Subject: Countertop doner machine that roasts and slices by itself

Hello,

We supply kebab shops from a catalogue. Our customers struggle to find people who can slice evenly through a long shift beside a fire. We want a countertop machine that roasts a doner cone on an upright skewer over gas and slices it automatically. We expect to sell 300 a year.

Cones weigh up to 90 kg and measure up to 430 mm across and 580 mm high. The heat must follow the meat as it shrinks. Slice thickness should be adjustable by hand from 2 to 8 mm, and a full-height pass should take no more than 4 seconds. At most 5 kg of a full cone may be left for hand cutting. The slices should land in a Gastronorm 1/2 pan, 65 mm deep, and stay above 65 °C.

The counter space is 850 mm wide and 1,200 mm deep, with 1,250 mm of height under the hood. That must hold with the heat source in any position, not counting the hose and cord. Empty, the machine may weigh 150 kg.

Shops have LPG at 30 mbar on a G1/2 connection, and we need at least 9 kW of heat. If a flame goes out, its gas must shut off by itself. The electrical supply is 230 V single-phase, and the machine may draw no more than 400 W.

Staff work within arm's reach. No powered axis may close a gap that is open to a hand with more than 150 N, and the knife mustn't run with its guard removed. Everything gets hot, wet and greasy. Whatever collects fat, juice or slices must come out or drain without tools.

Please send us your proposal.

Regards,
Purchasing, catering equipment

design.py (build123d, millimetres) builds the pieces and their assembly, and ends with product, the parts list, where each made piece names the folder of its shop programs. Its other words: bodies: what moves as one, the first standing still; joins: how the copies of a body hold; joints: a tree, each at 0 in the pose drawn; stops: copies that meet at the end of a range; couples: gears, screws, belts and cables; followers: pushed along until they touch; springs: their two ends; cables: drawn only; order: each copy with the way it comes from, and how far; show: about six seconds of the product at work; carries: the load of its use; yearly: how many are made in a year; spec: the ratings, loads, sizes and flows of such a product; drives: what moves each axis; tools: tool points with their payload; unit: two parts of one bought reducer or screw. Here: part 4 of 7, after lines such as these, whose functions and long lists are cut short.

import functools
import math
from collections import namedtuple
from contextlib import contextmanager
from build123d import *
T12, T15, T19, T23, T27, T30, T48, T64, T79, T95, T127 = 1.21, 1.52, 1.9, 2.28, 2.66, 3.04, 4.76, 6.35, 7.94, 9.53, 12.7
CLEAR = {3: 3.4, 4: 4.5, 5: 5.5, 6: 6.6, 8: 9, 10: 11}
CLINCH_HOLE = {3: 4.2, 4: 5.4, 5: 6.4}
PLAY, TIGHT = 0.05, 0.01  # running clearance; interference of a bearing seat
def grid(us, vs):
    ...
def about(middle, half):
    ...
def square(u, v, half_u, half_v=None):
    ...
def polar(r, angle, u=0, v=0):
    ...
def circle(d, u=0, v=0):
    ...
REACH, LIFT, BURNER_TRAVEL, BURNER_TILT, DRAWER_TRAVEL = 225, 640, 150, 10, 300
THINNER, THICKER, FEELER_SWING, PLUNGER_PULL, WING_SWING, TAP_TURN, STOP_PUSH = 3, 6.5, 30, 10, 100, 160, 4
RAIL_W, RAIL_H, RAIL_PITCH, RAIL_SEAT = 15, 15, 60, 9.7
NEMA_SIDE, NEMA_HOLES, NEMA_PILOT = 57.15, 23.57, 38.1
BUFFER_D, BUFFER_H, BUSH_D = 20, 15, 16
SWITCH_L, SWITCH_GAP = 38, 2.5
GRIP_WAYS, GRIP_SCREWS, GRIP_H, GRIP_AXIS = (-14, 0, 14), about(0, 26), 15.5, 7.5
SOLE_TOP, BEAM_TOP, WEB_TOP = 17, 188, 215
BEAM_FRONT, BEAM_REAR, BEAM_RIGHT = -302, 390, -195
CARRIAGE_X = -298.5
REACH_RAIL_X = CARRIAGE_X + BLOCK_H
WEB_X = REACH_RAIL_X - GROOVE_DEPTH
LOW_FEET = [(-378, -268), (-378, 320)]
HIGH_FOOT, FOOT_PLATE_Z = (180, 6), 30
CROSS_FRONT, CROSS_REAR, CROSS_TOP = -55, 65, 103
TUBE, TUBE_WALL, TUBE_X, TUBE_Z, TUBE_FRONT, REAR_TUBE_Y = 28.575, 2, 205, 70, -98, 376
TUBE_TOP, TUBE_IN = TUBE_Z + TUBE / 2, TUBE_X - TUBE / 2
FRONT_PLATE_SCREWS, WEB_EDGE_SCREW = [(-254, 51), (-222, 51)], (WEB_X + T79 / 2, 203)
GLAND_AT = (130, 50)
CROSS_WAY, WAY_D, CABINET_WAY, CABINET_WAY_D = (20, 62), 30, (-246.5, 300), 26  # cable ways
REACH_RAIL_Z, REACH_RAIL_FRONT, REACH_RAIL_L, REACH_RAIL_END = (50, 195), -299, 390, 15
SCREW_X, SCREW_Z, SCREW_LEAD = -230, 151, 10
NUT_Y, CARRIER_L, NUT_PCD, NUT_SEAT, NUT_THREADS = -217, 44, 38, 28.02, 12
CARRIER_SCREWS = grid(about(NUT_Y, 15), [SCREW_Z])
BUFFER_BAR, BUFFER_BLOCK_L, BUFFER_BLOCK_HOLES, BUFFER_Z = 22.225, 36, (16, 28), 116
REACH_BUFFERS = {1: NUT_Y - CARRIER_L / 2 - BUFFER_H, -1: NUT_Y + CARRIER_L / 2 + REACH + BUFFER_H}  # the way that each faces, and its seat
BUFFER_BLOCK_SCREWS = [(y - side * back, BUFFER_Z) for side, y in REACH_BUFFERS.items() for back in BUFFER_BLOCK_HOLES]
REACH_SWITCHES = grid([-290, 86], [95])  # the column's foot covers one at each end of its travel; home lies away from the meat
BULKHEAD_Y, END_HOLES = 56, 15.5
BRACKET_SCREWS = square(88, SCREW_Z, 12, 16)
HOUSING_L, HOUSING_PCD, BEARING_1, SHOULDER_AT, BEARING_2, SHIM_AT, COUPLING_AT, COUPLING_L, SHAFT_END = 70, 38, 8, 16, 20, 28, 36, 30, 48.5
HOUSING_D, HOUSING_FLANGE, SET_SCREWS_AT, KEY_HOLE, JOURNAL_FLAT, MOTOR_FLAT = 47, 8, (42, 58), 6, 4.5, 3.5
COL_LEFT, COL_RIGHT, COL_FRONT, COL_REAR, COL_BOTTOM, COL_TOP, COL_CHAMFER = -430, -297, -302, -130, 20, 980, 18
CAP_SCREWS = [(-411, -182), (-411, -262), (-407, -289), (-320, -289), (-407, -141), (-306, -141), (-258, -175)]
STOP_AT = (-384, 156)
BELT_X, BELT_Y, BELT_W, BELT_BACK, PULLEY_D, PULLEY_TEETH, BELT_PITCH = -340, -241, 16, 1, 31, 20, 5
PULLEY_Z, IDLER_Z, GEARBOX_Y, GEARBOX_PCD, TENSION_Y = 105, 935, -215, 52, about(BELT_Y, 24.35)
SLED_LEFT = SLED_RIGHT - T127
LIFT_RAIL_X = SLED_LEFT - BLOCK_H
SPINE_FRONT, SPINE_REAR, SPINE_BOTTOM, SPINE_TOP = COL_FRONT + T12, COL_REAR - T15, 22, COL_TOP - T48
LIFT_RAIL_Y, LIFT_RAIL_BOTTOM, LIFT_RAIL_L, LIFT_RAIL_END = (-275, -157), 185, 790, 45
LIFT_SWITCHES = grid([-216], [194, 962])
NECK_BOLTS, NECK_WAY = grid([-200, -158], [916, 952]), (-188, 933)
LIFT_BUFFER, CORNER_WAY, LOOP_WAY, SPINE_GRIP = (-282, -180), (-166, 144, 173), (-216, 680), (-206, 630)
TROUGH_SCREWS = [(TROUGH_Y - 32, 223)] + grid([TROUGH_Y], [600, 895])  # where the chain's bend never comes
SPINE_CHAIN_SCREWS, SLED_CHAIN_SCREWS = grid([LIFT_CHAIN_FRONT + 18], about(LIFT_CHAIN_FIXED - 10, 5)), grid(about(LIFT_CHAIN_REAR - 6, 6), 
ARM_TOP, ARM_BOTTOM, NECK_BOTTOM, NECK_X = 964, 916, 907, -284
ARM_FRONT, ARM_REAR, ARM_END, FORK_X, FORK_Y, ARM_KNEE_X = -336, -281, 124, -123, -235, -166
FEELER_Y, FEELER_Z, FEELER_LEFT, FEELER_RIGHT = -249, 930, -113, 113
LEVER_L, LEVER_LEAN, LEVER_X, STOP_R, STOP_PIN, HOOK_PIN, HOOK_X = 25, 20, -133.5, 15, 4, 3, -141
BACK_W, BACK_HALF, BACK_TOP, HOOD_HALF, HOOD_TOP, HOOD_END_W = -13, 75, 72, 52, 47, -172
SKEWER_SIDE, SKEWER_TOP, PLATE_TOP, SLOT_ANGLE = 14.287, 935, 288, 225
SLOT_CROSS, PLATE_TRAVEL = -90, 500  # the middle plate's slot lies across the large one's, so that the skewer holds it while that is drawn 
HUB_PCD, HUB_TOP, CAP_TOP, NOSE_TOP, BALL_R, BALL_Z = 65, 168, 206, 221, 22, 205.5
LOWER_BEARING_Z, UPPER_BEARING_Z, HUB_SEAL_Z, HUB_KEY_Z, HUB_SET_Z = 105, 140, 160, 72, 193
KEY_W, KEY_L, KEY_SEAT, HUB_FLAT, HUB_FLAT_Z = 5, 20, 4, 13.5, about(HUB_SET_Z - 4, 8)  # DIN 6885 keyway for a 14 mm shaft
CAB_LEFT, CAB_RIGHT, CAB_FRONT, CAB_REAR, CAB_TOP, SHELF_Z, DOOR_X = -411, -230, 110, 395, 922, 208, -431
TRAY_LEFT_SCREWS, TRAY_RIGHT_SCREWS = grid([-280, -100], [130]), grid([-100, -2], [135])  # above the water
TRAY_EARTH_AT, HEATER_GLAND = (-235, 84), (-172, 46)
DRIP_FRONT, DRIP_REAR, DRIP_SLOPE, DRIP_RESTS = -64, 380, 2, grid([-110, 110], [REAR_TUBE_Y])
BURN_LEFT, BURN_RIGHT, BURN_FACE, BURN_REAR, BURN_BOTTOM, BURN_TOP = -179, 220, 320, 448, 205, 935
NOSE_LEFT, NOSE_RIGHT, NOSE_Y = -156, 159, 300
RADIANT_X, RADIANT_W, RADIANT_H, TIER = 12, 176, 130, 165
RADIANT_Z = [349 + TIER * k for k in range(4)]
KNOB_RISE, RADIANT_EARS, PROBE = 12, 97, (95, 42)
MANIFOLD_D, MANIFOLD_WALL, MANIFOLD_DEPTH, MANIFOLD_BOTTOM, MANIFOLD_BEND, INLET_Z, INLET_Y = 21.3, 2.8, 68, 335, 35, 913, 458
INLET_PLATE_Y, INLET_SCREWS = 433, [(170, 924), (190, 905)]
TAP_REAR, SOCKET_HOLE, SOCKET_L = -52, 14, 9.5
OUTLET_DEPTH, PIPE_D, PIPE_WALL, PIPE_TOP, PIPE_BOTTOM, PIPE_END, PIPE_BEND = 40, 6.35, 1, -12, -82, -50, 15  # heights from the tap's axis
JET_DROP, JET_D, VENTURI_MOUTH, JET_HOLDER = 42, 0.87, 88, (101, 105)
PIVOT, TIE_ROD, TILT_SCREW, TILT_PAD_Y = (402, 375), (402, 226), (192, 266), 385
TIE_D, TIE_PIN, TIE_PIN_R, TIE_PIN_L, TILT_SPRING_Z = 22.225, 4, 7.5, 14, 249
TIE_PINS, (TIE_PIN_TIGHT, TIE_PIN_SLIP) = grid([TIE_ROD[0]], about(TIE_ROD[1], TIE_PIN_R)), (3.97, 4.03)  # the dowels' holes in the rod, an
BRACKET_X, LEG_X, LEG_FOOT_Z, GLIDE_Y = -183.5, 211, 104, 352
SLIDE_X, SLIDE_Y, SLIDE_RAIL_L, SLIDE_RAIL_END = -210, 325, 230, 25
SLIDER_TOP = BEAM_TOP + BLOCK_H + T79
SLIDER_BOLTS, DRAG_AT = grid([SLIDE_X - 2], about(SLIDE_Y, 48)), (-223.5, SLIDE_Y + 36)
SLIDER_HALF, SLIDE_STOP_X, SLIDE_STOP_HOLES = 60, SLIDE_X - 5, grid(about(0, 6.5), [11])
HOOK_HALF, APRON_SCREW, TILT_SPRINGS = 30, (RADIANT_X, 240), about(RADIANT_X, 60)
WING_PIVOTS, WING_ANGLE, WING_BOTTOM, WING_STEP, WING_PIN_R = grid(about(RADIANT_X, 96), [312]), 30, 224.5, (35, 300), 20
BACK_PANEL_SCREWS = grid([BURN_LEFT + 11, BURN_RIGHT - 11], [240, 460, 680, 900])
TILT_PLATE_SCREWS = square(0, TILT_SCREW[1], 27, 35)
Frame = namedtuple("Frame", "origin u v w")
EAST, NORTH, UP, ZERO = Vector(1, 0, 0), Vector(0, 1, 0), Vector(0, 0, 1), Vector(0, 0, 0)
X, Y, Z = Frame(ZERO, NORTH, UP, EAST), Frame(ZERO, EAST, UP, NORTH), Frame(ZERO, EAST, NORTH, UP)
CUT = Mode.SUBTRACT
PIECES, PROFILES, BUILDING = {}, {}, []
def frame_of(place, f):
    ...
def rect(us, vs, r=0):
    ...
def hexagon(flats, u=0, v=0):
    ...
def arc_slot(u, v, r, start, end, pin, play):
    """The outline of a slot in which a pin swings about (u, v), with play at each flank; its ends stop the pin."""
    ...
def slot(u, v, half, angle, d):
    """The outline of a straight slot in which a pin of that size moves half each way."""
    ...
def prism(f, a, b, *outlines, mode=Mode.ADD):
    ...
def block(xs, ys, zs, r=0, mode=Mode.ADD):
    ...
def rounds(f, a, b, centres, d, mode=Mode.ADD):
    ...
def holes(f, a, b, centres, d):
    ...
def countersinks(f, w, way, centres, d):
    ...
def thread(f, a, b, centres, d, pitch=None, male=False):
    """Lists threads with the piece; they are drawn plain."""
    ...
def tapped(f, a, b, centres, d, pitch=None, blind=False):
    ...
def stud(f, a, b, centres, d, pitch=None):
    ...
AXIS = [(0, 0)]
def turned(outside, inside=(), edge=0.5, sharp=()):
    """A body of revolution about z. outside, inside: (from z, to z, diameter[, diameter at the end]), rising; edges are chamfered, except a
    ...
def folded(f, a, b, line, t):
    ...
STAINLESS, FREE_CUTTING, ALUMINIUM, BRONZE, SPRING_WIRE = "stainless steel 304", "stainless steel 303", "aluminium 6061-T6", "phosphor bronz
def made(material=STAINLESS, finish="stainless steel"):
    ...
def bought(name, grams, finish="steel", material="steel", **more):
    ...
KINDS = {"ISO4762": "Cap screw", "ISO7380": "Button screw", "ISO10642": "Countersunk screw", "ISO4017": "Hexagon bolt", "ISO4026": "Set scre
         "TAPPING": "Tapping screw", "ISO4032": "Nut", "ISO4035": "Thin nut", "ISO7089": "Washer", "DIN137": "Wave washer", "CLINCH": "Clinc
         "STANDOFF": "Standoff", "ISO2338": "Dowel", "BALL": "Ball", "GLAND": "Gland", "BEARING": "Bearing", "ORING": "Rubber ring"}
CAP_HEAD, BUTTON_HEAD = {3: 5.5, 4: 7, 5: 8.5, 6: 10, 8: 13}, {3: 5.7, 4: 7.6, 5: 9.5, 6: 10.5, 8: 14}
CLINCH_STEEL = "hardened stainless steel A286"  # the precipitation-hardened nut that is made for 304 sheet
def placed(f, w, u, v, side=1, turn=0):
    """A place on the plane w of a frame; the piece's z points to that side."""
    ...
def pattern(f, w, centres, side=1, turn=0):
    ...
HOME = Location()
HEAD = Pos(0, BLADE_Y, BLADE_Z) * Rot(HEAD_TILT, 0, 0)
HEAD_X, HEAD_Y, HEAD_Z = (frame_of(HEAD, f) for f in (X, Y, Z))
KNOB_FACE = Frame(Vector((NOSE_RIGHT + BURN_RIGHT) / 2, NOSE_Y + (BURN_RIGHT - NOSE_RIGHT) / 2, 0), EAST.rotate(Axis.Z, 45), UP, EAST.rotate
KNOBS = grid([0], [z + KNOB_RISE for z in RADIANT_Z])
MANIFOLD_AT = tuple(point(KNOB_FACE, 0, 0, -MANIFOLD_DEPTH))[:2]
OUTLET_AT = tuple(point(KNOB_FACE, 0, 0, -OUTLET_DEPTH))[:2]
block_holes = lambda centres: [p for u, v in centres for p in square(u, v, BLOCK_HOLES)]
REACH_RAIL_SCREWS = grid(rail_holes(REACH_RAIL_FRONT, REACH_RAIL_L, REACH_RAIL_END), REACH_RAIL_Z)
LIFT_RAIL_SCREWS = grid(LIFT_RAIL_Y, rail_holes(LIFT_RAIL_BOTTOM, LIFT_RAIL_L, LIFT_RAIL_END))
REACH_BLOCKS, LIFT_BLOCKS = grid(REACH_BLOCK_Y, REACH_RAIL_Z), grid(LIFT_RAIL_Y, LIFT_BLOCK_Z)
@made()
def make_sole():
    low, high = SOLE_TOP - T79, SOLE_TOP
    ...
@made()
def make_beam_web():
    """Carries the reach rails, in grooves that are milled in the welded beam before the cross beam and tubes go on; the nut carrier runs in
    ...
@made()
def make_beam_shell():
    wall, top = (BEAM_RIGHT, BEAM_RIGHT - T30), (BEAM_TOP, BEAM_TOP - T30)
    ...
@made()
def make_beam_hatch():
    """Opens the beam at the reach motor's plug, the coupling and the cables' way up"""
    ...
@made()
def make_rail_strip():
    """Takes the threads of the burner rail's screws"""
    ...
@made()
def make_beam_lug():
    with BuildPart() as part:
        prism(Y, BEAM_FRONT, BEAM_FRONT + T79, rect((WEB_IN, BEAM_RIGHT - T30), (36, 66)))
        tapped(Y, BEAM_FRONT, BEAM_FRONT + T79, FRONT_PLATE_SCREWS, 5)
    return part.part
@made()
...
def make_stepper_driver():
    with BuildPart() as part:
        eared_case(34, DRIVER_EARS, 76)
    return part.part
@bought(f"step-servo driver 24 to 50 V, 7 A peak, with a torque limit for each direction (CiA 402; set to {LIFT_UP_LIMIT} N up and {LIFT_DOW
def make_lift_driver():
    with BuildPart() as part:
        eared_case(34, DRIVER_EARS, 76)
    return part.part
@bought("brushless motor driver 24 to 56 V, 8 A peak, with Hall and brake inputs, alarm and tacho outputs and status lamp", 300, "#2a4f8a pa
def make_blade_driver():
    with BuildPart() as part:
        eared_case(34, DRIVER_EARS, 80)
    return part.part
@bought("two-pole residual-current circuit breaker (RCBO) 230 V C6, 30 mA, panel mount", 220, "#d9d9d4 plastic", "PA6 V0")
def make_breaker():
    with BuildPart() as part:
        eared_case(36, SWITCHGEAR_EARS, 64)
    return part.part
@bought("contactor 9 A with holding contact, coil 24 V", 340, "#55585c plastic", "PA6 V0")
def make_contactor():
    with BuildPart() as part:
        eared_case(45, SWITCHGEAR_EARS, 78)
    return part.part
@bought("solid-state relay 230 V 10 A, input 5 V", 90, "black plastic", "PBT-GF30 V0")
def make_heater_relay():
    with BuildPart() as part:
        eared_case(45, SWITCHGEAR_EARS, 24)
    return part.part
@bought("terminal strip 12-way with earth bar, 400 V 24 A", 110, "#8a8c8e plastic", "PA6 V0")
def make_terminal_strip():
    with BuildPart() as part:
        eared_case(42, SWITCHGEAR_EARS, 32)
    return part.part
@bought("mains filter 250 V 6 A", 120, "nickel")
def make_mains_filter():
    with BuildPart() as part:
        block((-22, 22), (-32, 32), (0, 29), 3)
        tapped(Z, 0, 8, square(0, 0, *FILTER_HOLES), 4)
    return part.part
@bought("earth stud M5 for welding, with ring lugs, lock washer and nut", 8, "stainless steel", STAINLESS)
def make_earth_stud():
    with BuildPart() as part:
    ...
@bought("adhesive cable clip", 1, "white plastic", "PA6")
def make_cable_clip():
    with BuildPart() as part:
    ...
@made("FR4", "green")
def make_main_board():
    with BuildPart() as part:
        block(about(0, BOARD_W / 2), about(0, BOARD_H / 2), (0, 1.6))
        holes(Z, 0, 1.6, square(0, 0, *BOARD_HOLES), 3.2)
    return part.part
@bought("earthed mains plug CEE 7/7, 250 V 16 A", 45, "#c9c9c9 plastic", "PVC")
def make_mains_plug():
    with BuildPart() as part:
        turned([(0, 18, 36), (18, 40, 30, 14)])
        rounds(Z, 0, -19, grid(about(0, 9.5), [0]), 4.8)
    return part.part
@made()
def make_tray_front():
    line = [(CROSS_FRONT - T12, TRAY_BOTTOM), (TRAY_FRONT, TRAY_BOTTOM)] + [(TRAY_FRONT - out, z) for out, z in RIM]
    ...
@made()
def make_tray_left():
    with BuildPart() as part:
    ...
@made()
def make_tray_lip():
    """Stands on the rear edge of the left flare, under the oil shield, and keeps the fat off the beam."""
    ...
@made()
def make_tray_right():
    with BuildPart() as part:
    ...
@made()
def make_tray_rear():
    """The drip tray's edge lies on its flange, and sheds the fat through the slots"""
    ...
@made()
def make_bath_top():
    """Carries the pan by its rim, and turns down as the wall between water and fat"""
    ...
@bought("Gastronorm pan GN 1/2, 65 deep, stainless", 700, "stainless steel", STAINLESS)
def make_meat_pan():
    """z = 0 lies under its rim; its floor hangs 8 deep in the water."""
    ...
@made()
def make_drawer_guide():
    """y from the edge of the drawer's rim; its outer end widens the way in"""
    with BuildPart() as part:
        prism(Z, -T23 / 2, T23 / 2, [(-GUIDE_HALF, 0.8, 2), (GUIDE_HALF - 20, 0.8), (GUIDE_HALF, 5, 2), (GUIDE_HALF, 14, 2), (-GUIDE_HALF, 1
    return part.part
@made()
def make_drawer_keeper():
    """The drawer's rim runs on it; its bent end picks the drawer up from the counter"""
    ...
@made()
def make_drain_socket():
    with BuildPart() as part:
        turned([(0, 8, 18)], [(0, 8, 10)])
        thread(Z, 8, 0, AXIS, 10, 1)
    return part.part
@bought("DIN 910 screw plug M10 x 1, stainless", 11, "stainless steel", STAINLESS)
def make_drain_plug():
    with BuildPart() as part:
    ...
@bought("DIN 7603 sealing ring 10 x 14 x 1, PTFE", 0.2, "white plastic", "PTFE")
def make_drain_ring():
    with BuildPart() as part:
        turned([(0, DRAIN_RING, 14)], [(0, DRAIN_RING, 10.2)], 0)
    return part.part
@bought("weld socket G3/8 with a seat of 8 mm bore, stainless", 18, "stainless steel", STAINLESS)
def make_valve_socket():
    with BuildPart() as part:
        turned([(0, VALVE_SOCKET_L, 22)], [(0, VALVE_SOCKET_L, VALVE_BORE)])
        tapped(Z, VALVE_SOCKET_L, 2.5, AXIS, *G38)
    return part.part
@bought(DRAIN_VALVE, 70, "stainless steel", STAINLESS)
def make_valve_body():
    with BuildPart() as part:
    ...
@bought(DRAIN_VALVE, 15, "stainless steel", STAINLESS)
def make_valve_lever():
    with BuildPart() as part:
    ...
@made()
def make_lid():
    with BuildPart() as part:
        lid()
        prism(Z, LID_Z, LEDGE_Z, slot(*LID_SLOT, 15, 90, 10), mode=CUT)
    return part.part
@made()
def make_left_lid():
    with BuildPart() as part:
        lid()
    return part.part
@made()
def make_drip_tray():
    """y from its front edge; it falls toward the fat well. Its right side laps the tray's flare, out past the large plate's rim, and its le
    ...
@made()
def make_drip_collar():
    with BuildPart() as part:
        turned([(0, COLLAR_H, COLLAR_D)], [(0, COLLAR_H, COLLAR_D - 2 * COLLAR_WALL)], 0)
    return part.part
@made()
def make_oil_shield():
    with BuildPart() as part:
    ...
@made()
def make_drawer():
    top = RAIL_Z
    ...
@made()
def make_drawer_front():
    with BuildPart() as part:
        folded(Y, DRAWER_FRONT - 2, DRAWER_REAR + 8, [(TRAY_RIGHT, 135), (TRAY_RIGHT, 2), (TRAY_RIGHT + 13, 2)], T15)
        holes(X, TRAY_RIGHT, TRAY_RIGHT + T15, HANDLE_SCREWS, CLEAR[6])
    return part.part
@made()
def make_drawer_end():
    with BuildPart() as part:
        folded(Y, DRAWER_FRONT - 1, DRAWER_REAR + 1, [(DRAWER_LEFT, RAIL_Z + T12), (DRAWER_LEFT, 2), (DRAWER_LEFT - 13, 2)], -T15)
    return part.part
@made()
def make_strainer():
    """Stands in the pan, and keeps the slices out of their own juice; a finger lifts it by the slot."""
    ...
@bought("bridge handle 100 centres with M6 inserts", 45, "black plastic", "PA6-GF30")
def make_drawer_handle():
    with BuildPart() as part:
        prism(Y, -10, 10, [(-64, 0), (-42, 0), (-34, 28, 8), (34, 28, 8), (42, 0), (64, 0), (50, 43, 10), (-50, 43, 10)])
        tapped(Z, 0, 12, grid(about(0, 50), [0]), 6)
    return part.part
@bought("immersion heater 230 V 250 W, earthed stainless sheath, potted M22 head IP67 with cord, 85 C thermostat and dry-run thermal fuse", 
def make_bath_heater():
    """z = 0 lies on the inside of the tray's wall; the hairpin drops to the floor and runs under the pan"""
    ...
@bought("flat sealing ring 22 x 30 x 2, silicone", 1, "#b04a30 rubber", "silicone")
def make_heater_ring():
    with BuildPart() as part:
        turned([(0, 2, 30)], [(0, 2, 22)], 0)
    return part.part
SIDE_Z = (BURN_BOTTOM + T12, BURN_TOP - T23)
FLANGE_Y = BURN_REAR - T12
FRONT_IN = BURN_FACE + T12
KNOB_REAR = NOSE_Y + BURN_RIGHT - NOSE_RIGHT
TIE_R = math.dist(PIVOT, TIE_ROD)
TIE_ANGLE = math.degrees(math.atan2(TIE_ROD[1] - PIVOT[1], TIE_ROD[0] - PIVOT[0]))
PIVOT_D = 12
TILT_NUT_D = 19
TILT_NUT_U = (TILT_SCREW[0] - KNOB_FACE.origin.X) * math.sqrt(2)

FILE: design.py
def casing_side(wall, pin):
    holes(X, *wall, [PIVOT], PIVOT_D + 0.4)
    prism(X, *wall, arc_slot(*PIVOT, TIE_R, TIE_ANGLE, TIE_ANGLE + BURNER_TILT, pin, 0.8), mode=CUT)
    holes(Y, FLANGE_Y, FLANGE_Y - T12, BACK_PANEL_SCREWS, 3.3)


@made()
def make_burner_left():
    with BuildPart() as part:
        folded(Z, *SIDE_Z, [(BURN_LEFT + 21, FLANGE_Y), (BURN_LEFT, FLANGE_Y), (BURN_LEFT, NOSE_Y + NOSE_LEFT - BURN_LEFT), (NOSE_LEFT, NOSE_Y), (NOSE_LEFT + 20, BURN_FACE), (-100, BURN_FACE)], T12)
        casing_side((BURN_LEFT, BURN_LEFT + T12), TIE_D)
    return part.part


@made()
def make_burner_right():
    with BuildPart() as part:
        folded(Z, *SIDE_Z, [(124, BURN_FACE), (NOSE_RIGHT - 20, BURN_FACE), (NOSE_RIGHT, NOSE_Y), (BURN_RIGHT, KNOB_REAR), (BURN_RIGHT, FLANGE_Y), (BURN_RIGHT - 21, FLANGE_Y)], T12)
        casing_side((BURN_RIGHT, BURN_RIGHT - T12), CAP_HEAD[6])
        holes(KNOB_FACE, 0, -T12, KNOBS, 14.3)
        prism(KNOB_FACE, 0, -T12, *[slot(u, z + 39, 4, 90, 2) for u, z in KNOBS], mode=CUT)  # each knob is read against its tick
        holes(KNOB_FACE, 0, -T12, TILT_PLATE_SCREWS, CLEAR[4])
        prism(KNOB_FACE, 0, -T12, rect(about(TILT_NUT_U, 17), about(TILT_SCREW[1], 11.5), 11), mode=CUT)
    return part.part


RADIANT_SCREWS = grid(about(RADIANT_X, RADIANT_EARS), RADIANT_Z)


@made()
def make_burner_front():
    a, b = FRONT_IN, FRONT_IN + T12
    with BuildPart() as part:
        prism(Y, a, b, rect((-128, 136), SIDE_Z))
        prism(Y, a, b, *[rect(about(RADIANT_X, RADIANT_W / 2), about(z, RADIANT_H / 2), 3) for z in RADIANT_Z], mode=CUT)
        holes(Y, a, b, RADIANT_SCREWS, CLEAR[4])
        holes(Y, a, b, [APRON_SCREW], CLINCH_HOLE[5])
        prism(Y, a, b, *[rect((RADIANT_X, RADIANT_X + PROBE[0] + 5.5), about(z + PROBE[1], 5.5), 5.5) for z in RADIANT_Z], mode=CUT)
    return part.part


def casing_plan(front):
    back = front - NOSE_Y
    return [(BURN_LEFT, BURN_REAR, 2), (BURN_LEFT, NOSE_Y + NOSE_LEFT - BURN_LEFT, 2), (NOSE_LEFT, NOSE_Y, 2), (NOSE_LEFT + back, front), (NOSE_RIGHT - back, front), (NOSE_RIGHT, NOSE_Y, 2), (BURN_RIGHT, KNOB_REAR, 2), (BURN_RIGHT, BURN_REAR, 2)]


WING_PINS = [polar(WING_PIN_R, 90, x, y) for x, y in WING_PIVOTS]


@made()
def make_burner_top():
    low = BURN_TOP - T23
    with BuildPart() as part:
        prism(Z, low, BURN_TOP, casing_plan(BURN_FACE - 6))
        rounds(Z, low, BURN_TOP, WING_PIVOTS, 15)
        tapped(Z, BURN_TOP, low, WING_PIVOTS, 5)
        holes(Z, low, BURN_TOP, WING_PINS, 4)
    return part.part


@made()
def make_burner_floor():
    with BuildPart() as part:
        prism(Z, BURN_BOTTOM, BURN_BOTTOM + T12, casing_plan(BURN_FACE))
        block((172, BURN_RIGHT + 5), (KNOB_REAR - 8, BURN_REAR + 6), (BURN_BOTTOM, BURN_BOTTOM + T12), 3, CUT)
    return part.part


@made()
def make_burner_back():
    a, b = FLANGE_Y, BURN_REAR
    with BuildPart() as part:
        prism(Y, a, b, rect((BURN_LEFT + 2, BURN_RIGHT - 2), (SIDE_Z[0] + 0.5, SIDE_Z[1] - 0.5), 2))
        prism(Y, a, b, rect((MANIFOLD_AT[0] - 18, MANIFOLD_AT[0] + 44), (INLET_Z - 42, BURN_TOP + 10), 8), mode=CUT)
        prism(Y, a, b, *[rect((-110, 150), about(z, 35), 10) for z in RADIANT_Z[:3]], mode=CUT)  # air for the radiants
        holes(Y, a, b, BACK_PANEL_SCREWS, CLEAR[4])
    return part.part


@made()
def make_back_shield():
    with BuildPart() as part:
        folded(Z, 280, 785, [(195, BURN_REAR), (195, BURN_REAR + 15), (-154, BURN_REAR + 15), (-154, BURN_REAR)], T12)
    return part.part


@made()
def make_divider():
    with BuildPart() as part:
        folded(X, *about(0, RADIANT_W / 2), [(0, -16), (-9, -6), (-9, 6), (0, 16)], T12)
    return part.part


@made()
def make_end_divider():
    with BuildPart() as part:
        folded(X, *about(0, RADIANT_W / 2), [(0, -11), (-7, -5), (-7, 5), (0, 11)], T12)
    return part.part


@made()
def make_cover_hook():
    """Takes the cleaning cover."""
    with BuildPart() as part:
        prism(X, -T30 / 2, T30 / 2, [(0, 230), (0, 246), (-13, 246, 2), (-14, 316, 2), (-19, 316, 2), (-23, 230, 6)])
    return part.part


@made()
def make_apron():
    """Its tab lies between the hooks under a thumb screw; taken off, it lets the drip tray out."""
    face, shoulder = (FRONT_IN - T12, FRONT_IN), 228
    with BuildPart() as part:
        folded(X, *about(RADIANT_X, 110), [(FRONT_IN, shoulder), (FRONT_IN, 213), (250, 187), (244, 176)], -T12)
        prism(Y, *face, rect(about(RADIANT_X, HOOK_HALF - 2), (shoulder - 8, APRON_SCREW[1] + 10), 4))
        prism(Y, *face, *[rect(about(x, 8), (WING_BOTTOM - 5, shoulder + 4), 1) for x, _ in WING_PIVOTS], mode=CUT)
        holes(Y, *face, [APRON_SCREW], CLEAR[5])
    return part.part


RADIANT = "ceramic gas radiant 2.66 kW with venturi, jet holder M8 x 1 and wire guard"
VENTURI = (KNOB_RISE - JET_DROP, FRONT_IN + T12 - OUTLET_AT[1])


@bought(RADIANT, 750, "zinc steel")
def make_radiant_box():
    """z = 0 lies on the back of the front panel; z points to the meat."""
    with BuildPart() as part:
        block(about(0, RADIANT_EARS + 5), about(0, RADIANT_H / 2 + 7), (-4, 0), 3)
        block(about(0, RADIANT_W / 2 + 2), about(0, RADIANT_H / 2 + 2), (-26, -4), 4)
        rounds(X, -60, JET_HOLDER[1], [VENTURI], 26)
        block(about(0, RADIANT_W / 2 - 1), about(0, RADIANT_H / 2 - 1), (-13, 0), mode=CUT)
        block(about(0, RADIANT_W / 2 - 5), about(0, RADIANT_H / 2 - 5), (-24, 0), mode=CUT)
        holes(X, -58, JET_HOLDER[0], [VENTURI], 20)
        block((VENTURI_MOUTH, JET_HOLDER[0]), about(VENTURI[0], 14), about(VENTURI[1], 7), mode=CUT)  # primary air
        tapped(X, *JET_HOLDER[::-1], [VENTURI], 8, 1)
        block((-56, -20), about(VENTURI[0], 6), (VENTURI[1], -20), mode=CUT)
        tapped(Z, 0, -4, grid(about(0, RADIANT_EARS), [0]), 4)
        tapped(Z, 0, -4, [PROBE], 6, 0.75)
    return part.part


@bought(RADIANT, 330, "#f4a85e ceramic", "ceramic")
def make_radiant_plaque():
    with BuildPart() as part:
        block(about(0, RADIANT_W / 2 - 1), about(0, RADIANT_H / 2 - 1), (-13, -1))
    return part.part


@bought(RADIANT, 60, "#b9713e steel")
def make_radiant_guard():
    wire = 1.1
    with BuildPart() as part:
        prism(Z, 0, 2, *[rect(about(0, RADIANT_W / 2 - 1), about(14 * (k - 3.5), wire)) for k in range(8)])
        prism(Z, -1, 0, *[rect(about(56 * (k - 1.5), 0.6), about(0, RADIANT_H / 2 - 1)) for k in range(4)])
    return part.part


@bought("flame-failure thermocouple M6 x 0.75 with angled tip", 4, "stainless steel", STAINLESS)
def make_thermocouple():
    """Its tip lies in the flame, 6 in front of the plaque"""
    with BuildPart() as part:
        turned([(-12, -4, 4), (-4, 0, 6), (0, 2.5, 8), (2.5, 7.5, 4.5)], edge=0.2)
        rounds(X, -20, 0, [(0, 5.2)], 3)
        thread(Z, -4, 0, AXIS, 6, 0.75, male=True)
    return part.part


GAS_TAP = "gas tap with thermoelectric safety valve and stops, M10 x 1 inlet"


@bought(GAS_TAP, 140, "brass", "brass CW617N")
def make_tap_body():
    """z = 0 is the panel's face; the outlet, with its olive, points to -y."""
    with BuildPart() as part:
        block((-12, 12), (-12, 12), (TAP_REAR, -T12), 3)
        stud(Z, -T12, 5, AXIS, 14, 1)
        stud(Z, TAP_REAR, TAP_REAR - 9, AXIS, 10, 1)
        prism(Y, -22, -12, hexagon(12, 0, -OUTLET_DEPTH))
        rounds(Y, 12, 20, [(0, -22)], 10)
        holes(Z, TAP_REAR + 4, 5, AXIS, 10.04)
        holes(Z, TAP_REAR - 9, 0, AXIS, 5)
        holes(Y, -22, 0, [(0, -OUTLET_DEPTH)], 4)
        holes(Y, -22, PIPE_TOP, [(0, -OUTLET_DEPTH)], PIPE_D)
    return part.part


@bought(GAS_TAP, 25, "brass", "brass CW617N")
def make_tap_plug():
    """Drawn open."""
    with BuildPart() as part:
        turned([(TAP_REAR + 4, 5, 10), (5, 20, 8)], [(TAP_REAR + 4, -OUTLET_DEPTH + 3, 5)], 0.2)
        holes(Y, -6, 0, [(0, -OUTLET_DEPTH)], 4)
        block((2.5, 5), (-5, 5), (6, 20), mode=CUT)
    return part.part


@bought("panel nut M14 x 1", 4, "brass", "brass C360")
def make_tap_nut():
    with BuildPart() as part:
        prism(Z, 0, 3.5, hexagon(18))
        tapped(Z, 0, 3.5, AXIS, 14, 1)
    return part.part


@bought("gas knob 54 with spring clip for an 8 mm flatted spindle", 28, "black plastic", "PA6-GF30")
def make_gas_knob():
    """Stands clear of panel and nut by more than the 3 that it is pushed in to light."""
    with BuildPart() as part:
        turned([(4.5, 11, 54), (11, 14, 54, 47)], [(4.5, 9, 46)])
        prism(X, -6, 6, [(-23, 12), (23, 12), (21, 27, 4), (-21, 27, 4)])
        holes(Z, 9, 20, AXIS, 8)
        block((2.5, 5), (-5, 5), (9, 20))
    return part.part


@made()
def make_manifold():
    """Half-inch pipe; it stands on the z axis, and its top turns to the rear."""
    run, toward = INLET_Y - MANIFOLD_AT[1], Frame(ZERO, KNOB_FACE.u, UP, KNOB_FACE.w)
    with BuildPart() as part:
        with BuildLine(Plane.YZ) as path:
            FilletPolyline((0, MANIFOLD_BOTTOM), (0, INLET_Z), (run, INLET_Z), radius=MANIFOLD_BEND)
        with BuildSketch(Plane.XY.offset(MANIFOLD_BOTTOM)):
            Circle(MANIFOLD_D / 2)
            Circle(MANIFOLD_D / 2 - MANIFOLD_WALL, mode=CUT)
        sweep(path=path.line)
        holes(toward, MANIFOLD_D, 0, KNOBS, SOCKET_HOLE)
    return part.part


@made()
def make_tap_socket():
    """Welded gas-tight into the manifold; the tap goes in with gas thread sealant"""
    with BuildPart() as part:
        turned([(0, SOCKET_L, SOCKET_HOLE - 0.1)], [(0, SOCKET_L, 10)], 0.3)
        thread(Z, SOCKET_L, 0, AXIS, 10, 1)
    return part.part


@made()
def make_manifold_plug():
    with BuildPart() as part:
        rounds(Z, -T30, 0, AXIS, MANIFOLD_D)
    return part.part


@bought("weld elbow 1/2 inch with G1/2 socket and 27 hexagon, stainless", 100, "stainless steel", STAINLESS)
def make_inlet_elbow():
    with BuildPart() as part:
        rounds(Y, 0, 13, AXIS, MANIFOLD_D)
        with Locations((0, 13, 0)):
            Sphere(11.5, rotation=(0, 0, 90))
        rounds(Z, -20, -6, [(0, 13)], 25)
        prism(Z, -36, -20, hexagon(27, 0, 13))
        holes(Y, 0, 13, AXIS, 15)
        holes(Z, -36, 4, [(0, 13)], 16)
        tapped(Z, -36, -22, [(0, 13)], 20.96, 1.814)  # G1/2
    return part.part


@made()
def make_inlet_plate():
    """Welded round the manifold, it leads the pull of hose and spanner into the casing, past the taps"""
    a, b = INLET_PLATE_Y, INLET_PLATE_Y + T79
    with BuildPart() as part:
        prism(Y, a, b, rect((MANIFOLD_AT[0] - 20, INLET_SCREWS[-1][0] + 9), (INLET_Z - 20, INLET_Z + 18), 4))
        holes(Y, a, b, [(MANIFOLD_AT[0], INLET_Z)], MANIFOLD_D + 0.1)
        holes(Y, a, b, INLET_SCREWS, CLEAR[5])
    return part.part


@made()
def make_inlet_stay():
    a, b, wall, left = INLET_PLATE_Y - T79, INLET_PLATE_Y, BURN_RIGHT - T12, INLET_SCREWS[0][0] - 10
    with BuildPart() as part:
        prism(Y, a, b, [(left, INLET_Z - 16, 4), (wall, INLET_Z - 28), (wall, SIDE_Z[1]), (left, SIDE_Z[1])])
        tapped(Y, b, a, INLET_SCREWS, 5)
    return part.part


@made("copper", "copper")
def make_gas_pipe():
    """From the tap down and up again into the injector; the loop takes up what the panels grow in the heat"""
    with BuildPart() as part:
        with BuildLine(Plane.XZ) as path:
            Line((0, PIPE_TOP), (0, PIPE_BOTTOM + PIPE_BEND))
            ThreePointArc((0, PIPE_BOTTOM + PIPE_BEND), (-PIPE_BEND, PIPE_BOTTOM), (-2 * PIPE_BEND, PIPE_BOTTOM + PIPE_BEND))
            Line((-2 * PIPE_BEND, PIPE_BOTTOM + PIPE_BEND), (-2 * PIPE_BEND, PIPE_END))
        with BuildSketch(Plane.XY.offset(PIPE_TOP)):
            Circle(PIPE_D / 2)
            Circle(PIPE_D / 2 - PIPE_WALL, mode=CUT)
        sweep(path=path.line)
    return part.part

@bought(f"elbow injector {JET_D} mm for LPG at 30 mbar, M8 x 1, with olive and nut for 1/4 inch pipe", 22, "brass", "brass C360")
def make_injector():
    """Passes 2.7 kW of butane; it is screwed into the radiant's jet holder, and its inlet points to +y"""
    seat = -PIPE_END - JET_DROP
    with BuildPart() as part:
        block((-6, 6), (-6, 6), (-6, 6), 1)
        stud(Z, 6, 22, AXIS, 8, 1)
        turned([(22, 26, 6, 3)], edge=0)
        prism(Y, 6, seat + 7, hexagon(12))
        holes(Z, -2, 23, AXIS, 3.5)
        holes(Z, 23, 26, AXIS, JET_D)
        holes(Y, 0, seat, AXIS, 3.5)
        holes(Y, seat, seat + 7, AXIS, PIPE_D)
    return part.part


# ---- Wings; x from the pivot outward, -y toward the meat
WING_FLOAT = 4  # a wing hangs from its top pivot; its lug slides this far each way on the lower one as wing and casing warm
WING_FOOT = WING_BOTTOM + WING_FLOAT + T30
WING_LINE = [(8, 0), (66, 0), (96, -14), (98, -26)]


def wing():
    """Only its inner strip goes on down, beside the meat plate."""
    folded(Z, WING_FOOT, BURN_TOP, WING_LINE, -T12)
    prism(Y, -30, 1, rect((WING_STEP[0], 110), (WING_BOTTOM - 10, WING_STEP[1]), 3), mode=CUT)


@made()
def make_right_wing():
    with BuildPart() as part:
        wing()
    return part.part


@made()
def make_left_wing():
    with BuildPart() as part:
        wing()
        mirror(about=Plane.YZ, mode=Mode.REPLACE)
    return part.part


@made()
def make_wing_quadrant():
    pin = 90 + WING_ANGLE
    with BuildPart() as part:
        prism(Z, -T30 / 2, T30 / 2, [(60, -10, 3), (60, 8, 3), (8, 8, 4), (*polar(31, pin - 24), 4), *[(*polar(31, pin + a), 24) for a in (12, 50, 88)], (*polar(31, pin + 122), 4), (-2, -10, 4)])
        holes(Z, -T30, T30, AXIS, 5.3)
        prism(Z, -T30, T30, arc_slot(0, 0, WING_PIN_R, pin, pin + WING_SWING, 4, 0.4), mode=CUT)
    return part.part


@made()
def make_wing_lug():
    with BuildPart() as part:
        block((-7, WING_STEP[0]), (-7, 7), (0, T30), 6)
        holes(Z, 0, T30, AXIS, 5.3)
    return part.part


@made()
def make_wing_bracket():
    back = FRONT_IN - WING_PIVOTS[0][1]
    with BuildPart() as part:
        prism(Z, -T30, 0, [(-7, back), (-7, -7, 6), (7, -7, 6), (7, back)])
        tapped(Z, 0, -T30, AXIS, 5)
    return part.part


# ---- Cradle
@made()
def make_burner_slider():
    low, slider_block = SLIDER_TOP - T79, block_holes([(SLIDE_X, SLIDE_Y)])
    with BuildPart() as part:
        block((CAB_RIGHT + 1, SLIDE_X + 19), about(SLIDE_Y, SLIDER_HALF), (low, SLIDER_TOP), 4)
        holes(Z, low, SLIDER_TOP, slider_block, CLEAR[4])
        countersinks(Z, SLIDER_TOP, -1, slider_block, 9)
        tapped(Z, SLIDER_TOP, low, SLIDER_BOLTS, 8)
        tapped(Z, SLIDER_TOP, low, [DRAG_AT], 5)
    return part.part


@made()
def make_slide_stop():
    """The slider's end strikes its upright, on y = 0"""
    with BuildPart() as part:
        folded(X, -13, 13, [(-T30, SLIDER_TOP - BEAM_TOP - 2), (-T30, 0), (18, 0)], T30)
        holes(Z, 0, T30, SLIDE_STOP_HOLES, CLEAR[5])
    return part.part


@bought("spring plunger M5 with acetal nose, 25 N", 4, "stainless steel", STAINLESS)
def make_drag_plunger():
    """Rubs on the beam, so that the burner stays where it is pushed"""
    with BuildPart() as part:
        stud(Z, 4, SLIDER_TOP - BEAM_TOP - 0.5, AXIS, 5)
        rounds(Z, 0, 4, AXIS, 3)
    return part.part


@made()
def make_burner_bracket():
    face, front, rear = BRACKET_X, SLIDE_Y - 60, 422
    with BuildPart() as part:
        folded(Y, front, SLIDE_Y + 60, [(CAB_RIGHT + 4, SLIDER_TOP), (face, SLIDER_TOP), (face, SLIDER_TOP + 22)], T48)
        prism(X, face - T48, face, [(front, SLIDER_TOP + 20), (SLIDE_Y + 60, SLIDER_TOP + 20), (SLIDE_Y + 60, SLIDER_TOP + 16), (SLIDE_Y + 66, SLIDER_TOP + 16), (SLIDE_Y + 66, TIE_ROD[1] - 15, 3), (rear, TIE_ROD[1] - 15, 8),
                                    (rear, PIVOT[1] + 20, 16), (PIVOT[0] - 14, PIVOT[1] + 20, 16), (front, SLIDER_TOP + 26)])
        holes(Z, SLIDER_TOP, SLIDER_TOP + T48, SLIDER_BOLTS, CLEAR[8])
        holes(X, face - T48, face, [TIE_ROD], CLEAR[6])
        holes(X, face - T48, face, TIE_PINS, TIE_PIN_SLIP)
        tapped(X, face, face - T48, [PIVOT], 8)
    return part.part


@made()
def make_burner_leg():
    with BuildPart() as part:
        prism(X, LEG_X, LEG_X + T64, [(GLIDE_Y - 16, LEG_FOOT_Z + T64), (GLIDE_Y + 22, LEG_FOOT_Z + T64), (424, 150, 20), (413, 192, 20), (413, 240, 20), (424, 330, 20), (424, PIVOT[1] + 18, 12), (TILT_PAD_Y, PIVOT[1] + 18, 12), (TILT_PAD_Y, 168, 14), (GLIDE_Y - 16, 122, 4)])
        holes(X, LEG_X, LEG_X + T64, [TIE_ROD], CLEAR[6])
        holes(X, LEG_X, LEG_X + T64, TIE_PINS, TIE_PIN_SLIP)
        tapped(X, LEG_X + T64, LEG_X, [PIVOT], 8)
    return part.part


@made()
def make_leg_foot():
    with BuildPart() as part:
        block((TUBE_X - 12, LEG_X + T64), (GLIDE_Y - 16, GLIDE_Y + 22), (LEG_FOOT_Z, LEG_FOOT_Z + T64), 3)
        holes(Z, LEG_FOOT_Z, LEG_FOOT_Z + T64, [(TUBE_X - 1, GLIDE_Y)], CLEAR[6])
    return part.part


@made(BRONZE, "nickel")
def make_leg_glide():
    height = LEG_FOOT_Z - TUBE_TOP
    with BuildPart() as part:
        turned([(0, height, 15)], [(height - 13, height - 11, 5), (height - 11, height, 6)], 0.8)
        thread(Z, height, height - 11, AXIS, 6)
    return part.part


@made()
def make_tilt_pad():
    with BuildPart() as part:
        prism(Y, TILT_PAD_Y, TILT_PAD_Y + T64, rect((TILT_SCREW[0] - 14, LEG_X), about(TILT_SCREW[1], 20)))
    return part.part


TIE_L, TIE_PIN_IN, TIE_PIN_DEPTH = LEG_X - BRACKET_X, 9, 11


@made()
def make_tie_rod():
    """Takes the tilt screw's moment from the leg to the bracket, through two dowels at each end; 16 N m twist it by 0.2 degrees"""
    with BuildPart() as part:
        rounds(Z, 0, TIE_L, AXIS, TIE_D)
        for end, way in ((0, 1), (TIE_L, -1)):
            tapped(Z, end, end + way * 14, AXIS, 6, blind=True)
            holes(Z, end, end + way * TIE_PIN_DEPTH, grid([0], about(0, TIE_PIN_R)), TIE_PIN_TIGHT)
            countersinks(Z, end + way * TIE_PIN_DEPTH, way, grid([0], about(0, TIE_PIN_R)), TIE_PIN - 0.4)
        tapped(Y, TIE_D / 2, TIE_D / 2 - 11, grid([0], [x - BRACKET_X for x in TILT_SPRINGS]), 6, blind=True)
    return part.part


@bought("post for tension springs M6 x 9, 8 across, with neck and hexagon socket, stainless", 8, "stainless steel", FREE_CUTTING)
def make_spring_post():
    """z = 0 lies on the tie rod"""
    neck = TILT_SPRING_Z - TIE_ROD[1] - TIE_D / 2
    with BuildPart() as part:
        turned([(0, neck - 1.5, POST_D), (neck - 1.5, neck + 1.5, 5), (neck + 1.5, neck + 6, POST_D)], edge=0.3)
        prism(Z, neck + 3, neck + 6, hexagon(4), mode=CUT)
        stud(Z, 0, -9, AXIS, 6)
    return part.part


PIVOT_L = BURN_RIGHT + T30 + 0.3 - LEG_X - T64


@made(BRONZE, "bronze")
def make_pivot_bush():
    with BuildPart() as part:
        turned([(0, PIVOT_L, PIVOT_D)], [(0, PIVOT_L, 8.2)], 0.2)
    return part.part


@made()
def make_pivot_boss():
    with BuildPart() as part:
        rounds(Z, 0, T30, AXIS, 22)
        holes(Z, 0, T30, AXIS, PIVOT_D + 0.2)
    return part.part


EYE_L, TILT_SPRING_D, TILT_WIRE, POST_D = 13, 19, 2, 8
TILT_SPRING_FROM = FRONT_IN + T12 + EYE_L + PLAY
TILT_SPRING_L = round(TIE_ROD[0] - POST_D / 2 - PLAY - TILT_SPRING_FROM, 1)


@made()
def make_spring_eye():
    with BuildPart() as part:
        prism(X, -T30 / 2, T30 / 2, [(0, -9), (EYE_L, -9, 3), (EYE_L, 9, 3), (0, 9)])
        holes(X, -T30, T30, [(EYE_L - 6, 0)], 6)
    return part.part


@made(SPRING_WIRE)
def make_tilt_spring():
    """Two, hooked on posts in the tie rod, keep the tilt screw on its pad against a push of 35 N on the top tap"""
    with BuildPart() as part:
        coil_spring(TILT_SPRING_D, TILT_WIRE, TILT_SPRING_L)
    return part.part


@made()
def make_tilt_plate():
    with BuildPart() as part:
        prism(KNOB_FACE, -T12, -T12 - T48, rect(about(0, 34), about(TILT_SCREW[1], 42), 3))
        reach = TILT_NUT_D / math.sqrt(2) + T48 / 2 + 0.1
        prism(KNOB_FACE, -T12, -T12 - T48, rect(about(TILT_NUT_U + T12 + T48 / 2, reach), about(TILT_SCREW[1], TILT_NUT_D / 2 + 0.05), TILT_NUT_D / 2), mode=CUT)
        tapped(KNOB_FACE, -T12, -T12 - T48, TILT_PLATE_SCREWS, 4)
    return part.part


@made()
def make_tilt_nut():
    with BuildPart() as part:
        turned([(0, 30, TILT_NUT_D)], [(0, 30, 10)])
        thread(Z, 0, 30, AXIS, 10)
    return part.part


@bought("hexagon knob 50 with stainless stud M10 x 85", 95, "black plastic", "PA6-GF30")
def make_tilt_knob():
    with BuildPart() as part:
        prism(Z, 12, 26, [(*polar(26, 30 + 60 * k), 5) for k in range(6)])
        rounds(Z, 0, 12, AXIS, 20)
        stud(Z, 0, -82, AXIS, 10)
        turned([(-85, -82, 2, 10)], edge=0)
    return part.part


# ======== Where each copy stands, in the order of assembly ========
# Screws of the drives, the rails and the arm go in with thread-locking compound; pivots and switches have lock nuts.
WEST, SOUTH, DOWN = -EAST, -NORTH, -UP
PLACES, BODIES, JOINS, STEPS, MOVING = {}, {"base": []}, [], [[]], ["base"]
listed = lambda vector: [round(c, 4) + 0.0 for c in vector]
toward = lambda place, way: frame_of(place, Frame(ZERO, way, way, way)).u


def last(name):
    return name if name[-1].isdigit() and "-" in name else f"{name}-{len(PLACES[name])}"

def copies(name, places, body=None):
    """Enters copies of a piece, or of a standard part by its number."""
    kind, size, *ring = *name.split(), ""
    if kind in KINDS:
        spec, name = f"{kind} {size}", " ".join([KINDS[kind], size, *ring]).strip()
        PIECES[name] = {"bought": spec, "finish": {"GLAND": "black plastic", "ORING": "black rubber"}.get(kind, "stainless steel")}
        if kind == "CLINCH":
            PIECES[name]["material"] = CLINCH_STEEL
    names = []
    for place in places if isinstance(places, list) else [places]:
        PLACES.setdefault(name, []).append(place)
        names.append(f"{name}-{len(PLACES[name])}")
    BODIES.setdefault(body or MOVING[-1], []).extend(names)
    return names


def step(names, way, travel, **more):
    moves = {"path": [listed(move) for move in way]} if isinstance(way, list) else {"from": listed(way), "travel": travel}
    STEPS[-1].append({"put": names, **moves, **more})


def put(name, places=HOME, way=None, travel=40, body=None, **joins):
    """One step. It comes along its own z unless a way or a path is given; joins: kind = the piece, or pieces, put before."""
    partners = [(last(other), kind) for kind, others in joins.items() for other in (others if isinstance(others, list) else [others])]
    names = copies(name, places, body)
    JOINS.extend([new, other, kind] for new in names for other, kind in partners)
    step(names, way or toward(places[0] if isinstance(places, list) else places, UP), travel)


def put_unit(parts, place, way=None, travel=40):
    """The parts of a bought unit, each with its body."""
    step([copies(name, place, body)[0] for name, body in parts.items()], way or toward(place, UP), travel)


def put_bearing(size, place, way, seat, inner, outer=None, held="press"):
    put_unit({f"BEARING {size} outer": outer, f"BEARING {size} inner": inner}, place, way, 60)
    join(f"Bearing {size} outer", seat, held)


def screws(spec, f, w, centres, side=1, travel=None):
    put(spec, pattern(f, w, centres, side), travel=travel or float(spec.split("x")[-1]) + 4)


def clinch(size, sheet, f, w, centres, side=1, way=None):
    put("CLINCH " + size, pattern(f, w, centres, side), way, press=sheet)


def join(one, other, kind):
    JOINS.append([last(one), last(other), kind])


@contextmanager
def moving(body):
    MOVING.append(body)
    yield
    MOVING.pop()


@contextmanager
def bench(name, way, travel=60, **more):
    """What is built aside and goes in as one."""
    STEPS.append([])
    yield
    steps = STEPS.pop()
    STEPS[-1].append({"group": name, "steps": steps})
    step(["@" + name], way, travel, **more)


def rail_with_screws(name, places, f, w, centres, side, way, screw="ISO4762 M4x16"):
    put(name, places, way)
    screws(screw, f, w + side * RAIL_SEAT, centres, side)


def spindle_bearings(nose, body):
    back = toward(nose, UP)
    put("Bearing housing", nose)
    put_bearing("6001", nose * Pos(0, 0, BEARING_1), -back, "Bearing housing", body)
    put("Bearing spacer", nose * Pos(0, 0, SHOULDER_AT), travel=60, body=body)
    put_bearing("6001", nose * Pos(0, 0, BEARING_2), back, "Bearing housing", body)


def spindle_motor(nose, body, shaft, motor):
    """Locks the shaft in its bearings and couples the motor to it."""
    flange, count = frame_of(nose, Z), len(PLACES["Bearing 6001 inner"])
    JOINS.extend([f"Bearing 6001 inner-{k}", last(shaft), "press"] for k in (count - 1, count))
    put("Shim ring", nose * Pos(0, 0, SHIM_AT), travel=50, body=body)
    put("Shaft nut", nose * Pos(0, 0, SHIM_AT + 1), travel=50, body=body)
    put("Coupling", nose * Pos(0, 0, COUPLING_AT), body=body)
    put_unit({motor: None, motor + " shaft": body}, nose * Pos(0, 0, HOUSING_L))
    screws("ISO4762 M4x12", flange, HOUSING_L + 5, square(0, 0, NEMA_HOLES), travel=100)
    put("ISO4026 M4x8", [nose * placed(Y, -8 - flat, 0, z, -1) for z, flat in zip(SET_SCREWS_AT, (JOURNAL_FLAT, MOTOR_FLAT))], travel=30, body=body)


# ---- Base
put("Sole")
put("Beam web", weld="Sole")
with bench("beam shell", EAST):
    put("Beam shell", weld=["Beam web", "Sole"])
    put("Rail strip", way=[DOWN * 10, WEST * 70], weld="Beam shell")
put("Beam lug", way=SOUTH, weld=["Beam web", "Beam shell"])
put("Beam rear", way=NORTH, weld=["Beam web", "Beam shell"])
# The beam is now a closed box that lies flat on its right wall: here the rails' grooves are milled, with a long holder that passes the sole. What follows is welded to its shell only.
put("Shield rest", weld="Beam shell")
put("Cross beam", way=EAST, weld="Beam shell")
put("Cross end", way=EAST, weld="Cross beam")
put("Foot plate", way=DOWN, weld=["Cross beam", "Cross end"])
put("Side tube", placed(Y, TUBE_FRONT, TUBE_X, TUBE_Z), EAST, weld=["Cross beam", "Cross end"])
put("Rear tube", placed(X, BEAM_RIGHT, REAR_TUBE_Y, TUBE_Z), NORTH, weld=["Beam shell", "Side tube"])
put("Tube cap", way=SOUTH, weld="Side tube")
put("Tray rest", pattern(Z, TUBE_TOP, DRIP_RESTS), weld="Rear tube")
put("Tray spacer", pattern(X, BEAM_RIGHT, TRAY_LEFT_SCREWS), weld="Beam shell")
put("Tray stay", weld="Cross beam")
put("Low foot", pattern(Z, 0, LOW_FEET), DOWN)
put("High foot", Pos(*HIGH_FOOT), DOWN)
put("GLAND M16", placed(Y, CROSS_REAR, *GLAND_AT))
put("ISO4035 M16x1.5", placed(Y, CROSS_REAR - T30, *GLAND_AT, -1), [SOUTH * 8, DOWN * 50])
put("Large grommet", placed(X, BEAM_RIGHT, *CROSS_WAY), press="Beam shell")
put("GLAND M16", placed(Y, CROSS_FRONT, *HEATER_GLAND, -1))
put("ISO4035 M16x1.5", placed(Y, CROSS_FRONT + T30, *HEATER_GLAND), [NORTH * 8, DOWN * 50])

# ---- Reach
rail_with_screws("Reach rail", [placed(X, REACH_RAIL_X, REACH_RAIL_FRONT, z, -1, -90) for z in REACH_RAIL_Z], X, REACH_RAIL_X, REACH_RAIL_SCREWS, -1, WEST)
put("Guide block", [placed(X, REACH_RAIL_X, y, z, -1, -90) for y, z in REACH_BLOCKS[::-1]], SOUTH, 170, "column")
SCREW_NOSE = placed(Y, REACH_NOSE, SCREW_X, SCREW_Z, 1, 90)  # the coupling's key holes face the hatch
with bench("reach drive", SOUTH, 560):
    spindle_bearings(SCREW_NOSE, "ball screw")
    put("Drive bracket", way=SOUTH, travel=70)
    screws("ISO4762 M4x12", Y, BULKHEAD_Y, circle(HOUSING_PCD, SCREW_X, SCREW_Z), -1)
    NUT_FLANGE = NUT_Y + CARRIER_L / 2
    with bench("screw with end bearing", SOUTH, 70):  # the loose screw stands on the anvil; the nut carrier's bore later passes over the bearing
        step(copies("Ball screw", SCREW_NOSE, "ball screw") + copies("Ball nut", placed(Y, NUT_FLANGE, SCREW_X, SCREW_Z), "column"), SOUTH, 70)
        put_unit({"BEARING 6000 outer": None, "BEARING 6000 inner": "ball screw"}, placed(Y, BEAM_FRONT + 6, SCREW_X, SCREW_Z), SOUTH)
        join("Bearing 6000 inner", "Ball screw", "press")
    spindle_motor(SCREW_NOSE, "ball screw", "Ball screw", "Reach motor")
    with moving("column"):
        put("Nut carrier", placed(Y, NUT_Y, SCREW_X, SCREW_Z, -1), travel=120)
        screws("ISO4762 M5x20", Y, NUT_FLANGE + 10, circle(NUT_PCD, SCREW_X, SCREW_Z))
put("ISO7089 M6", pattern(X, WEB_X, BRACKET_SCREWS, -1))
screws("ISO4762 M6x16", X, WEB_X - 1.6, BRACKET_SCREWS, -1)
put("End housing", placed(Y, BEAM_FRONT, SCREW_X, SCREW_Z), SOUTH, press="Bearing 6000 outer")
put("Beam front", way=SOUTH)
screws("ISO7380 M5x12", Y, BEAM_FRONT - T30, square(SCREW_X, SCREW_Z, END_HOLES) + FRONT_PLATE_SCREWS, -1)
screws("ISO7380 M4x10", Y, BEAM_FRONT - T30, [WEB_EDGE_SCREW], -1)
for name, (side, y) in zip(("front buffer", "rear buffer"), REACH_BUFFERS.items()):
    with bench(name, WEST):
        for part in ("Buffer block", "Buffer"):
            put(part, placed(Y, y, WEB_X - BUFFER_BAR / 2, BUFFER_Z, side))
screws("ISO7380 M5x30", X, WEB_X - BUFFER_BAR, BUFFER_BLOCK_SCREWS, -1)
put("Proximity switch", pattern(X, CARRIAGE_X + SWITCH_GAP, REACH_SWITCHES, -1), travel=50)
put("ISO4035 M8x1", pattern(X, WEB_X, REACH_SWITCHES, -1))

# ---- Skewer drive
SPIT, ACROSS_SPIT = Rot(0, 0, SLOT_ANGLE), Rot(0, 0, SLOT_ANGLE + SLOT_CROSS)
GEARBOX_TOP = Pos(0, 0, CROSS_TOP - T30)
step(copies("Skewer gearmotor", GEARBOX_TOP) + copies("Worm wheel hub", SPIT * GEARBOX_TOP, "skewer"), DOWN, 90)
with bench("hub", UP, 90):
    put("Hub housing")
    put_bearing("6004", Pos(0, 0, LOWER_BEARING_Z), DOWN, "Hub housing", "skewer")
    put_unit({"Taper cup": None, "Taper cone": "skewer"}, Pos(0, 0, UPPER_BEARING_Z))
    join("Taper cup", "Hub housing", "press")
    put("Hub shaft", SPIT, travel=150, body="skewer", press=["Taper cone", "Bearing 6004 inner"])
    put("Hub seal", Pos(0, 0, HUB_SEAL_Z), travel=100, press="Hub housing")
    put("Key", SPIT * Pos(0, 0, HUB_KEY_Z), toward(SPIT, EAST), body="skewer")
screws("ISO4762 M6x20", Z, CROSS_TOP + 8, circle(HUB_PCD))
with moving("skewer"):
    put("End washer", Pos(0, 0, HUB_SHAFT_END - 3), DOWN)
    screws("ISO4762 M6x12", Z, HUB_SHAFT_END - 3, AXIS, -1)
    put("Hub cap", SPIT, travel=80)
    put("ISO4026 M5x12", SPIT * placed(X, HUB_FLAT + 12, 0, HUB_SET_Z))
    put("BALL 10", [SPIT * Pos(0, y, BALL_Z) for y in about(0, BALL_R)], press="Hub cap")
    put("BALL 8", Pos(0, 0, NOSE_TOP - 0.5), press="Hub shaft")

# ---- Column frame and lift
with moving("column"):
    with bench("column frame", WEST, 130):
        put("Spine")
        put("Motor plate", way=EAST, travel=110, weld="Spine")
        put("Column foot", way=EAST, weld=["Spine", "Motor plate"])
        put("Buffer shelf", weld="Column foot")
        put("Spine head", weld="Spine")
        put("Long grommet", placed(Y, GEARBOX_Y, *STOP_AT), [NORTH * 20, UP * 150, EAST * 150], press="Motor plate")
    screws("ISO4762 M4x12", X, FOOT_X, block_holes(REACH_BLOCKS), -1, 130)
    screws("ISO4762 M6x20", X, FOOT_X, CARRIER_SCREWS, -1, 130)
    rail_with_screws("Lift rail", [placed(X, LIFT_RAIL_X, y, LIFT_RAIL_BOTTOM) for y in LIFT_RAIL_Y], X, LIFT_RAIL_X, LIFT_RAIL_SCREWS, 1, [EAST * 10, UP * 820])
    put("Guide block", pattern(X, LIFT_RAIL_X, LIFT_BLOCKS), UP, 170, "arm")
    put("Proximity switch", pattern(X, SLED_LEFT - SWITCH_GAP, LIFT_SWITCHES), WEST, 50)
    put("ISO4035 M8x1", pattern(X, SPINE_BACK, LIFT_SWITCHES, -1))
    put("Cable grip", placed(X, SPINE_BACK, *SPINE_GRIP, -1))
    screws("ISO7380 M4x20", X, SPINE_BACK - GRIP_H, SPINE_GRIP_SCREWS, -1)
    put("Chain trough", way=[EAST * 30, UP * 50, EAST * 120])
    screws("ISO7380 M3x6", X, TROUGH_FLOOR, TROUGH_SCREWS)
    put_unit({"Lift chain": None, "Lift chain end": "arm"}, HOME, EAST, 140)
    screws("ISO7380 M3x8", X, LIFT_CHAIN_TAB, SPINE_CHAIN_SCREWS)
    with moving("arm"):
        with bench("lift carriage", EAST, 140):
            put("Lift carriage")
            put("Long grommet", placed(X, SLED_LEFT, *NECK_WAY, -1), press="Lift carriage")
        screws("ISO4762 M4x12", X, SLED_SEAT, SLED_SCREWS)
    put("Buffer", placed(Z, NECK_BOTTOM - LIFT - BUFFER_H, *LIFT_BUFFER))
    put("Buffer", placed(Z, SPINE_TOP, *LIFT_BUFFER, -1))
    GEARBOX, PULLEY = placed(Y, GEARBOX_Y, BELT_X, PULLEY_Z), placed(Y, BELT_Y, BELT_X, PULLEY_Z)
    with bench("lift drive", NORTH, 130):
        put_unit({"Lift gearmotor": None, "Lift output shaft": "pulley"}, GEARBOX)
        put("Key", GEARBOX * Pos(0, 0, -22), EAST, body="pulley")
        put("Drive pulley", PULLEY, SOUTH, body="pulley")
        put("ISO4026 M4x6", PULLEY * placed(Y, 13, 0, 15), body="pulley")
    screws("ISO4762 M5x12", Y, GEARBOX_Y - T48, circle(GEARBOX_PCD, BELT_X, PULLEY_Z), -1, 100)
    IDLER = placed(Y, BELT_Y, BELT_X, IDLER_Z)
    with bench("idler", EAST, 110):
        put("Idler", IDLER, body="idler")
        with bench("idler axle", SOUTH, 70):  # the first bearing goes on to the loose axle, and with it into the idler by its outer ring
            put("ISO2338 8x60", IDLER * Pos(0, 0, -30))
            put_bearing("688", IDLER * Pos(0, 0, -10), SOUTH, "Idler", "column", "idler")
            join("Bearing 688 inner", "Dowel 8x60", "press")
        put_bearing("688", IDLER * Pos(0, 0, 5), NORTH, "Idler", "column", "idler")  # pressed by both rings, while a stepped anvil backs axle and idler
        join("Bearing 688 inner", "Dowel 8x60", "press")
        for name, side, y in zip(("front tensioner", "rear tensioner"), (-1, 1), TENSION_Y):
            put("Idler spacer", placed(Y, BELT_Y + side * 10, BELT_X, IDLER_Z, side))
            with bench(name, NORTH * side, 40):
                put("Tension block", Pos(BELT_X, y, IDLER_Z), press="Dowel 8x60")
                if side > 0:
                    put("Nip guard", Pos(BELT_X, y - T127 / 2, IDLER_Z), SOUTH, weld="Tension block")
    STEPS[-1].append({"put": copies("Lift belt", Pos(BELT_X, BELT_Y, 0)), "in_place": "wound"})
    put("ISO4032 M6", pattern(Z, SPINE_TOP, grid([BELT_X], TENSION_Y), -1), EAST, 110)
    put("Column cap")
    screws("ISO7380 M4x6", Z, COL_TOP + T23, CAP_SCREWS)
    screws("ISO4017 M6x30", Z, COL_TOP + T23, grid([BELT_X], TENSION_Y))

# ---- Arm, feeler and cutting unit
PIVOT_AXIS, PLUNGER = placed(X, 0, FEELER_Y, FEELER_Z, 1, LEVER_LEAN), placed(X, ARM_END + T64, FEELER_Y, FEELER_Z)
LEVER, SPINDLE_NOSE = placed(X, LEVER_X, FEELER_Y, FEELER_Z, 1, LEVER_LEAN), HEAD * placed(Y, BACK_W, 0, 0, -1)
AHEAD, ABOVE = HEAD_Y.w, HEAD_Z.w
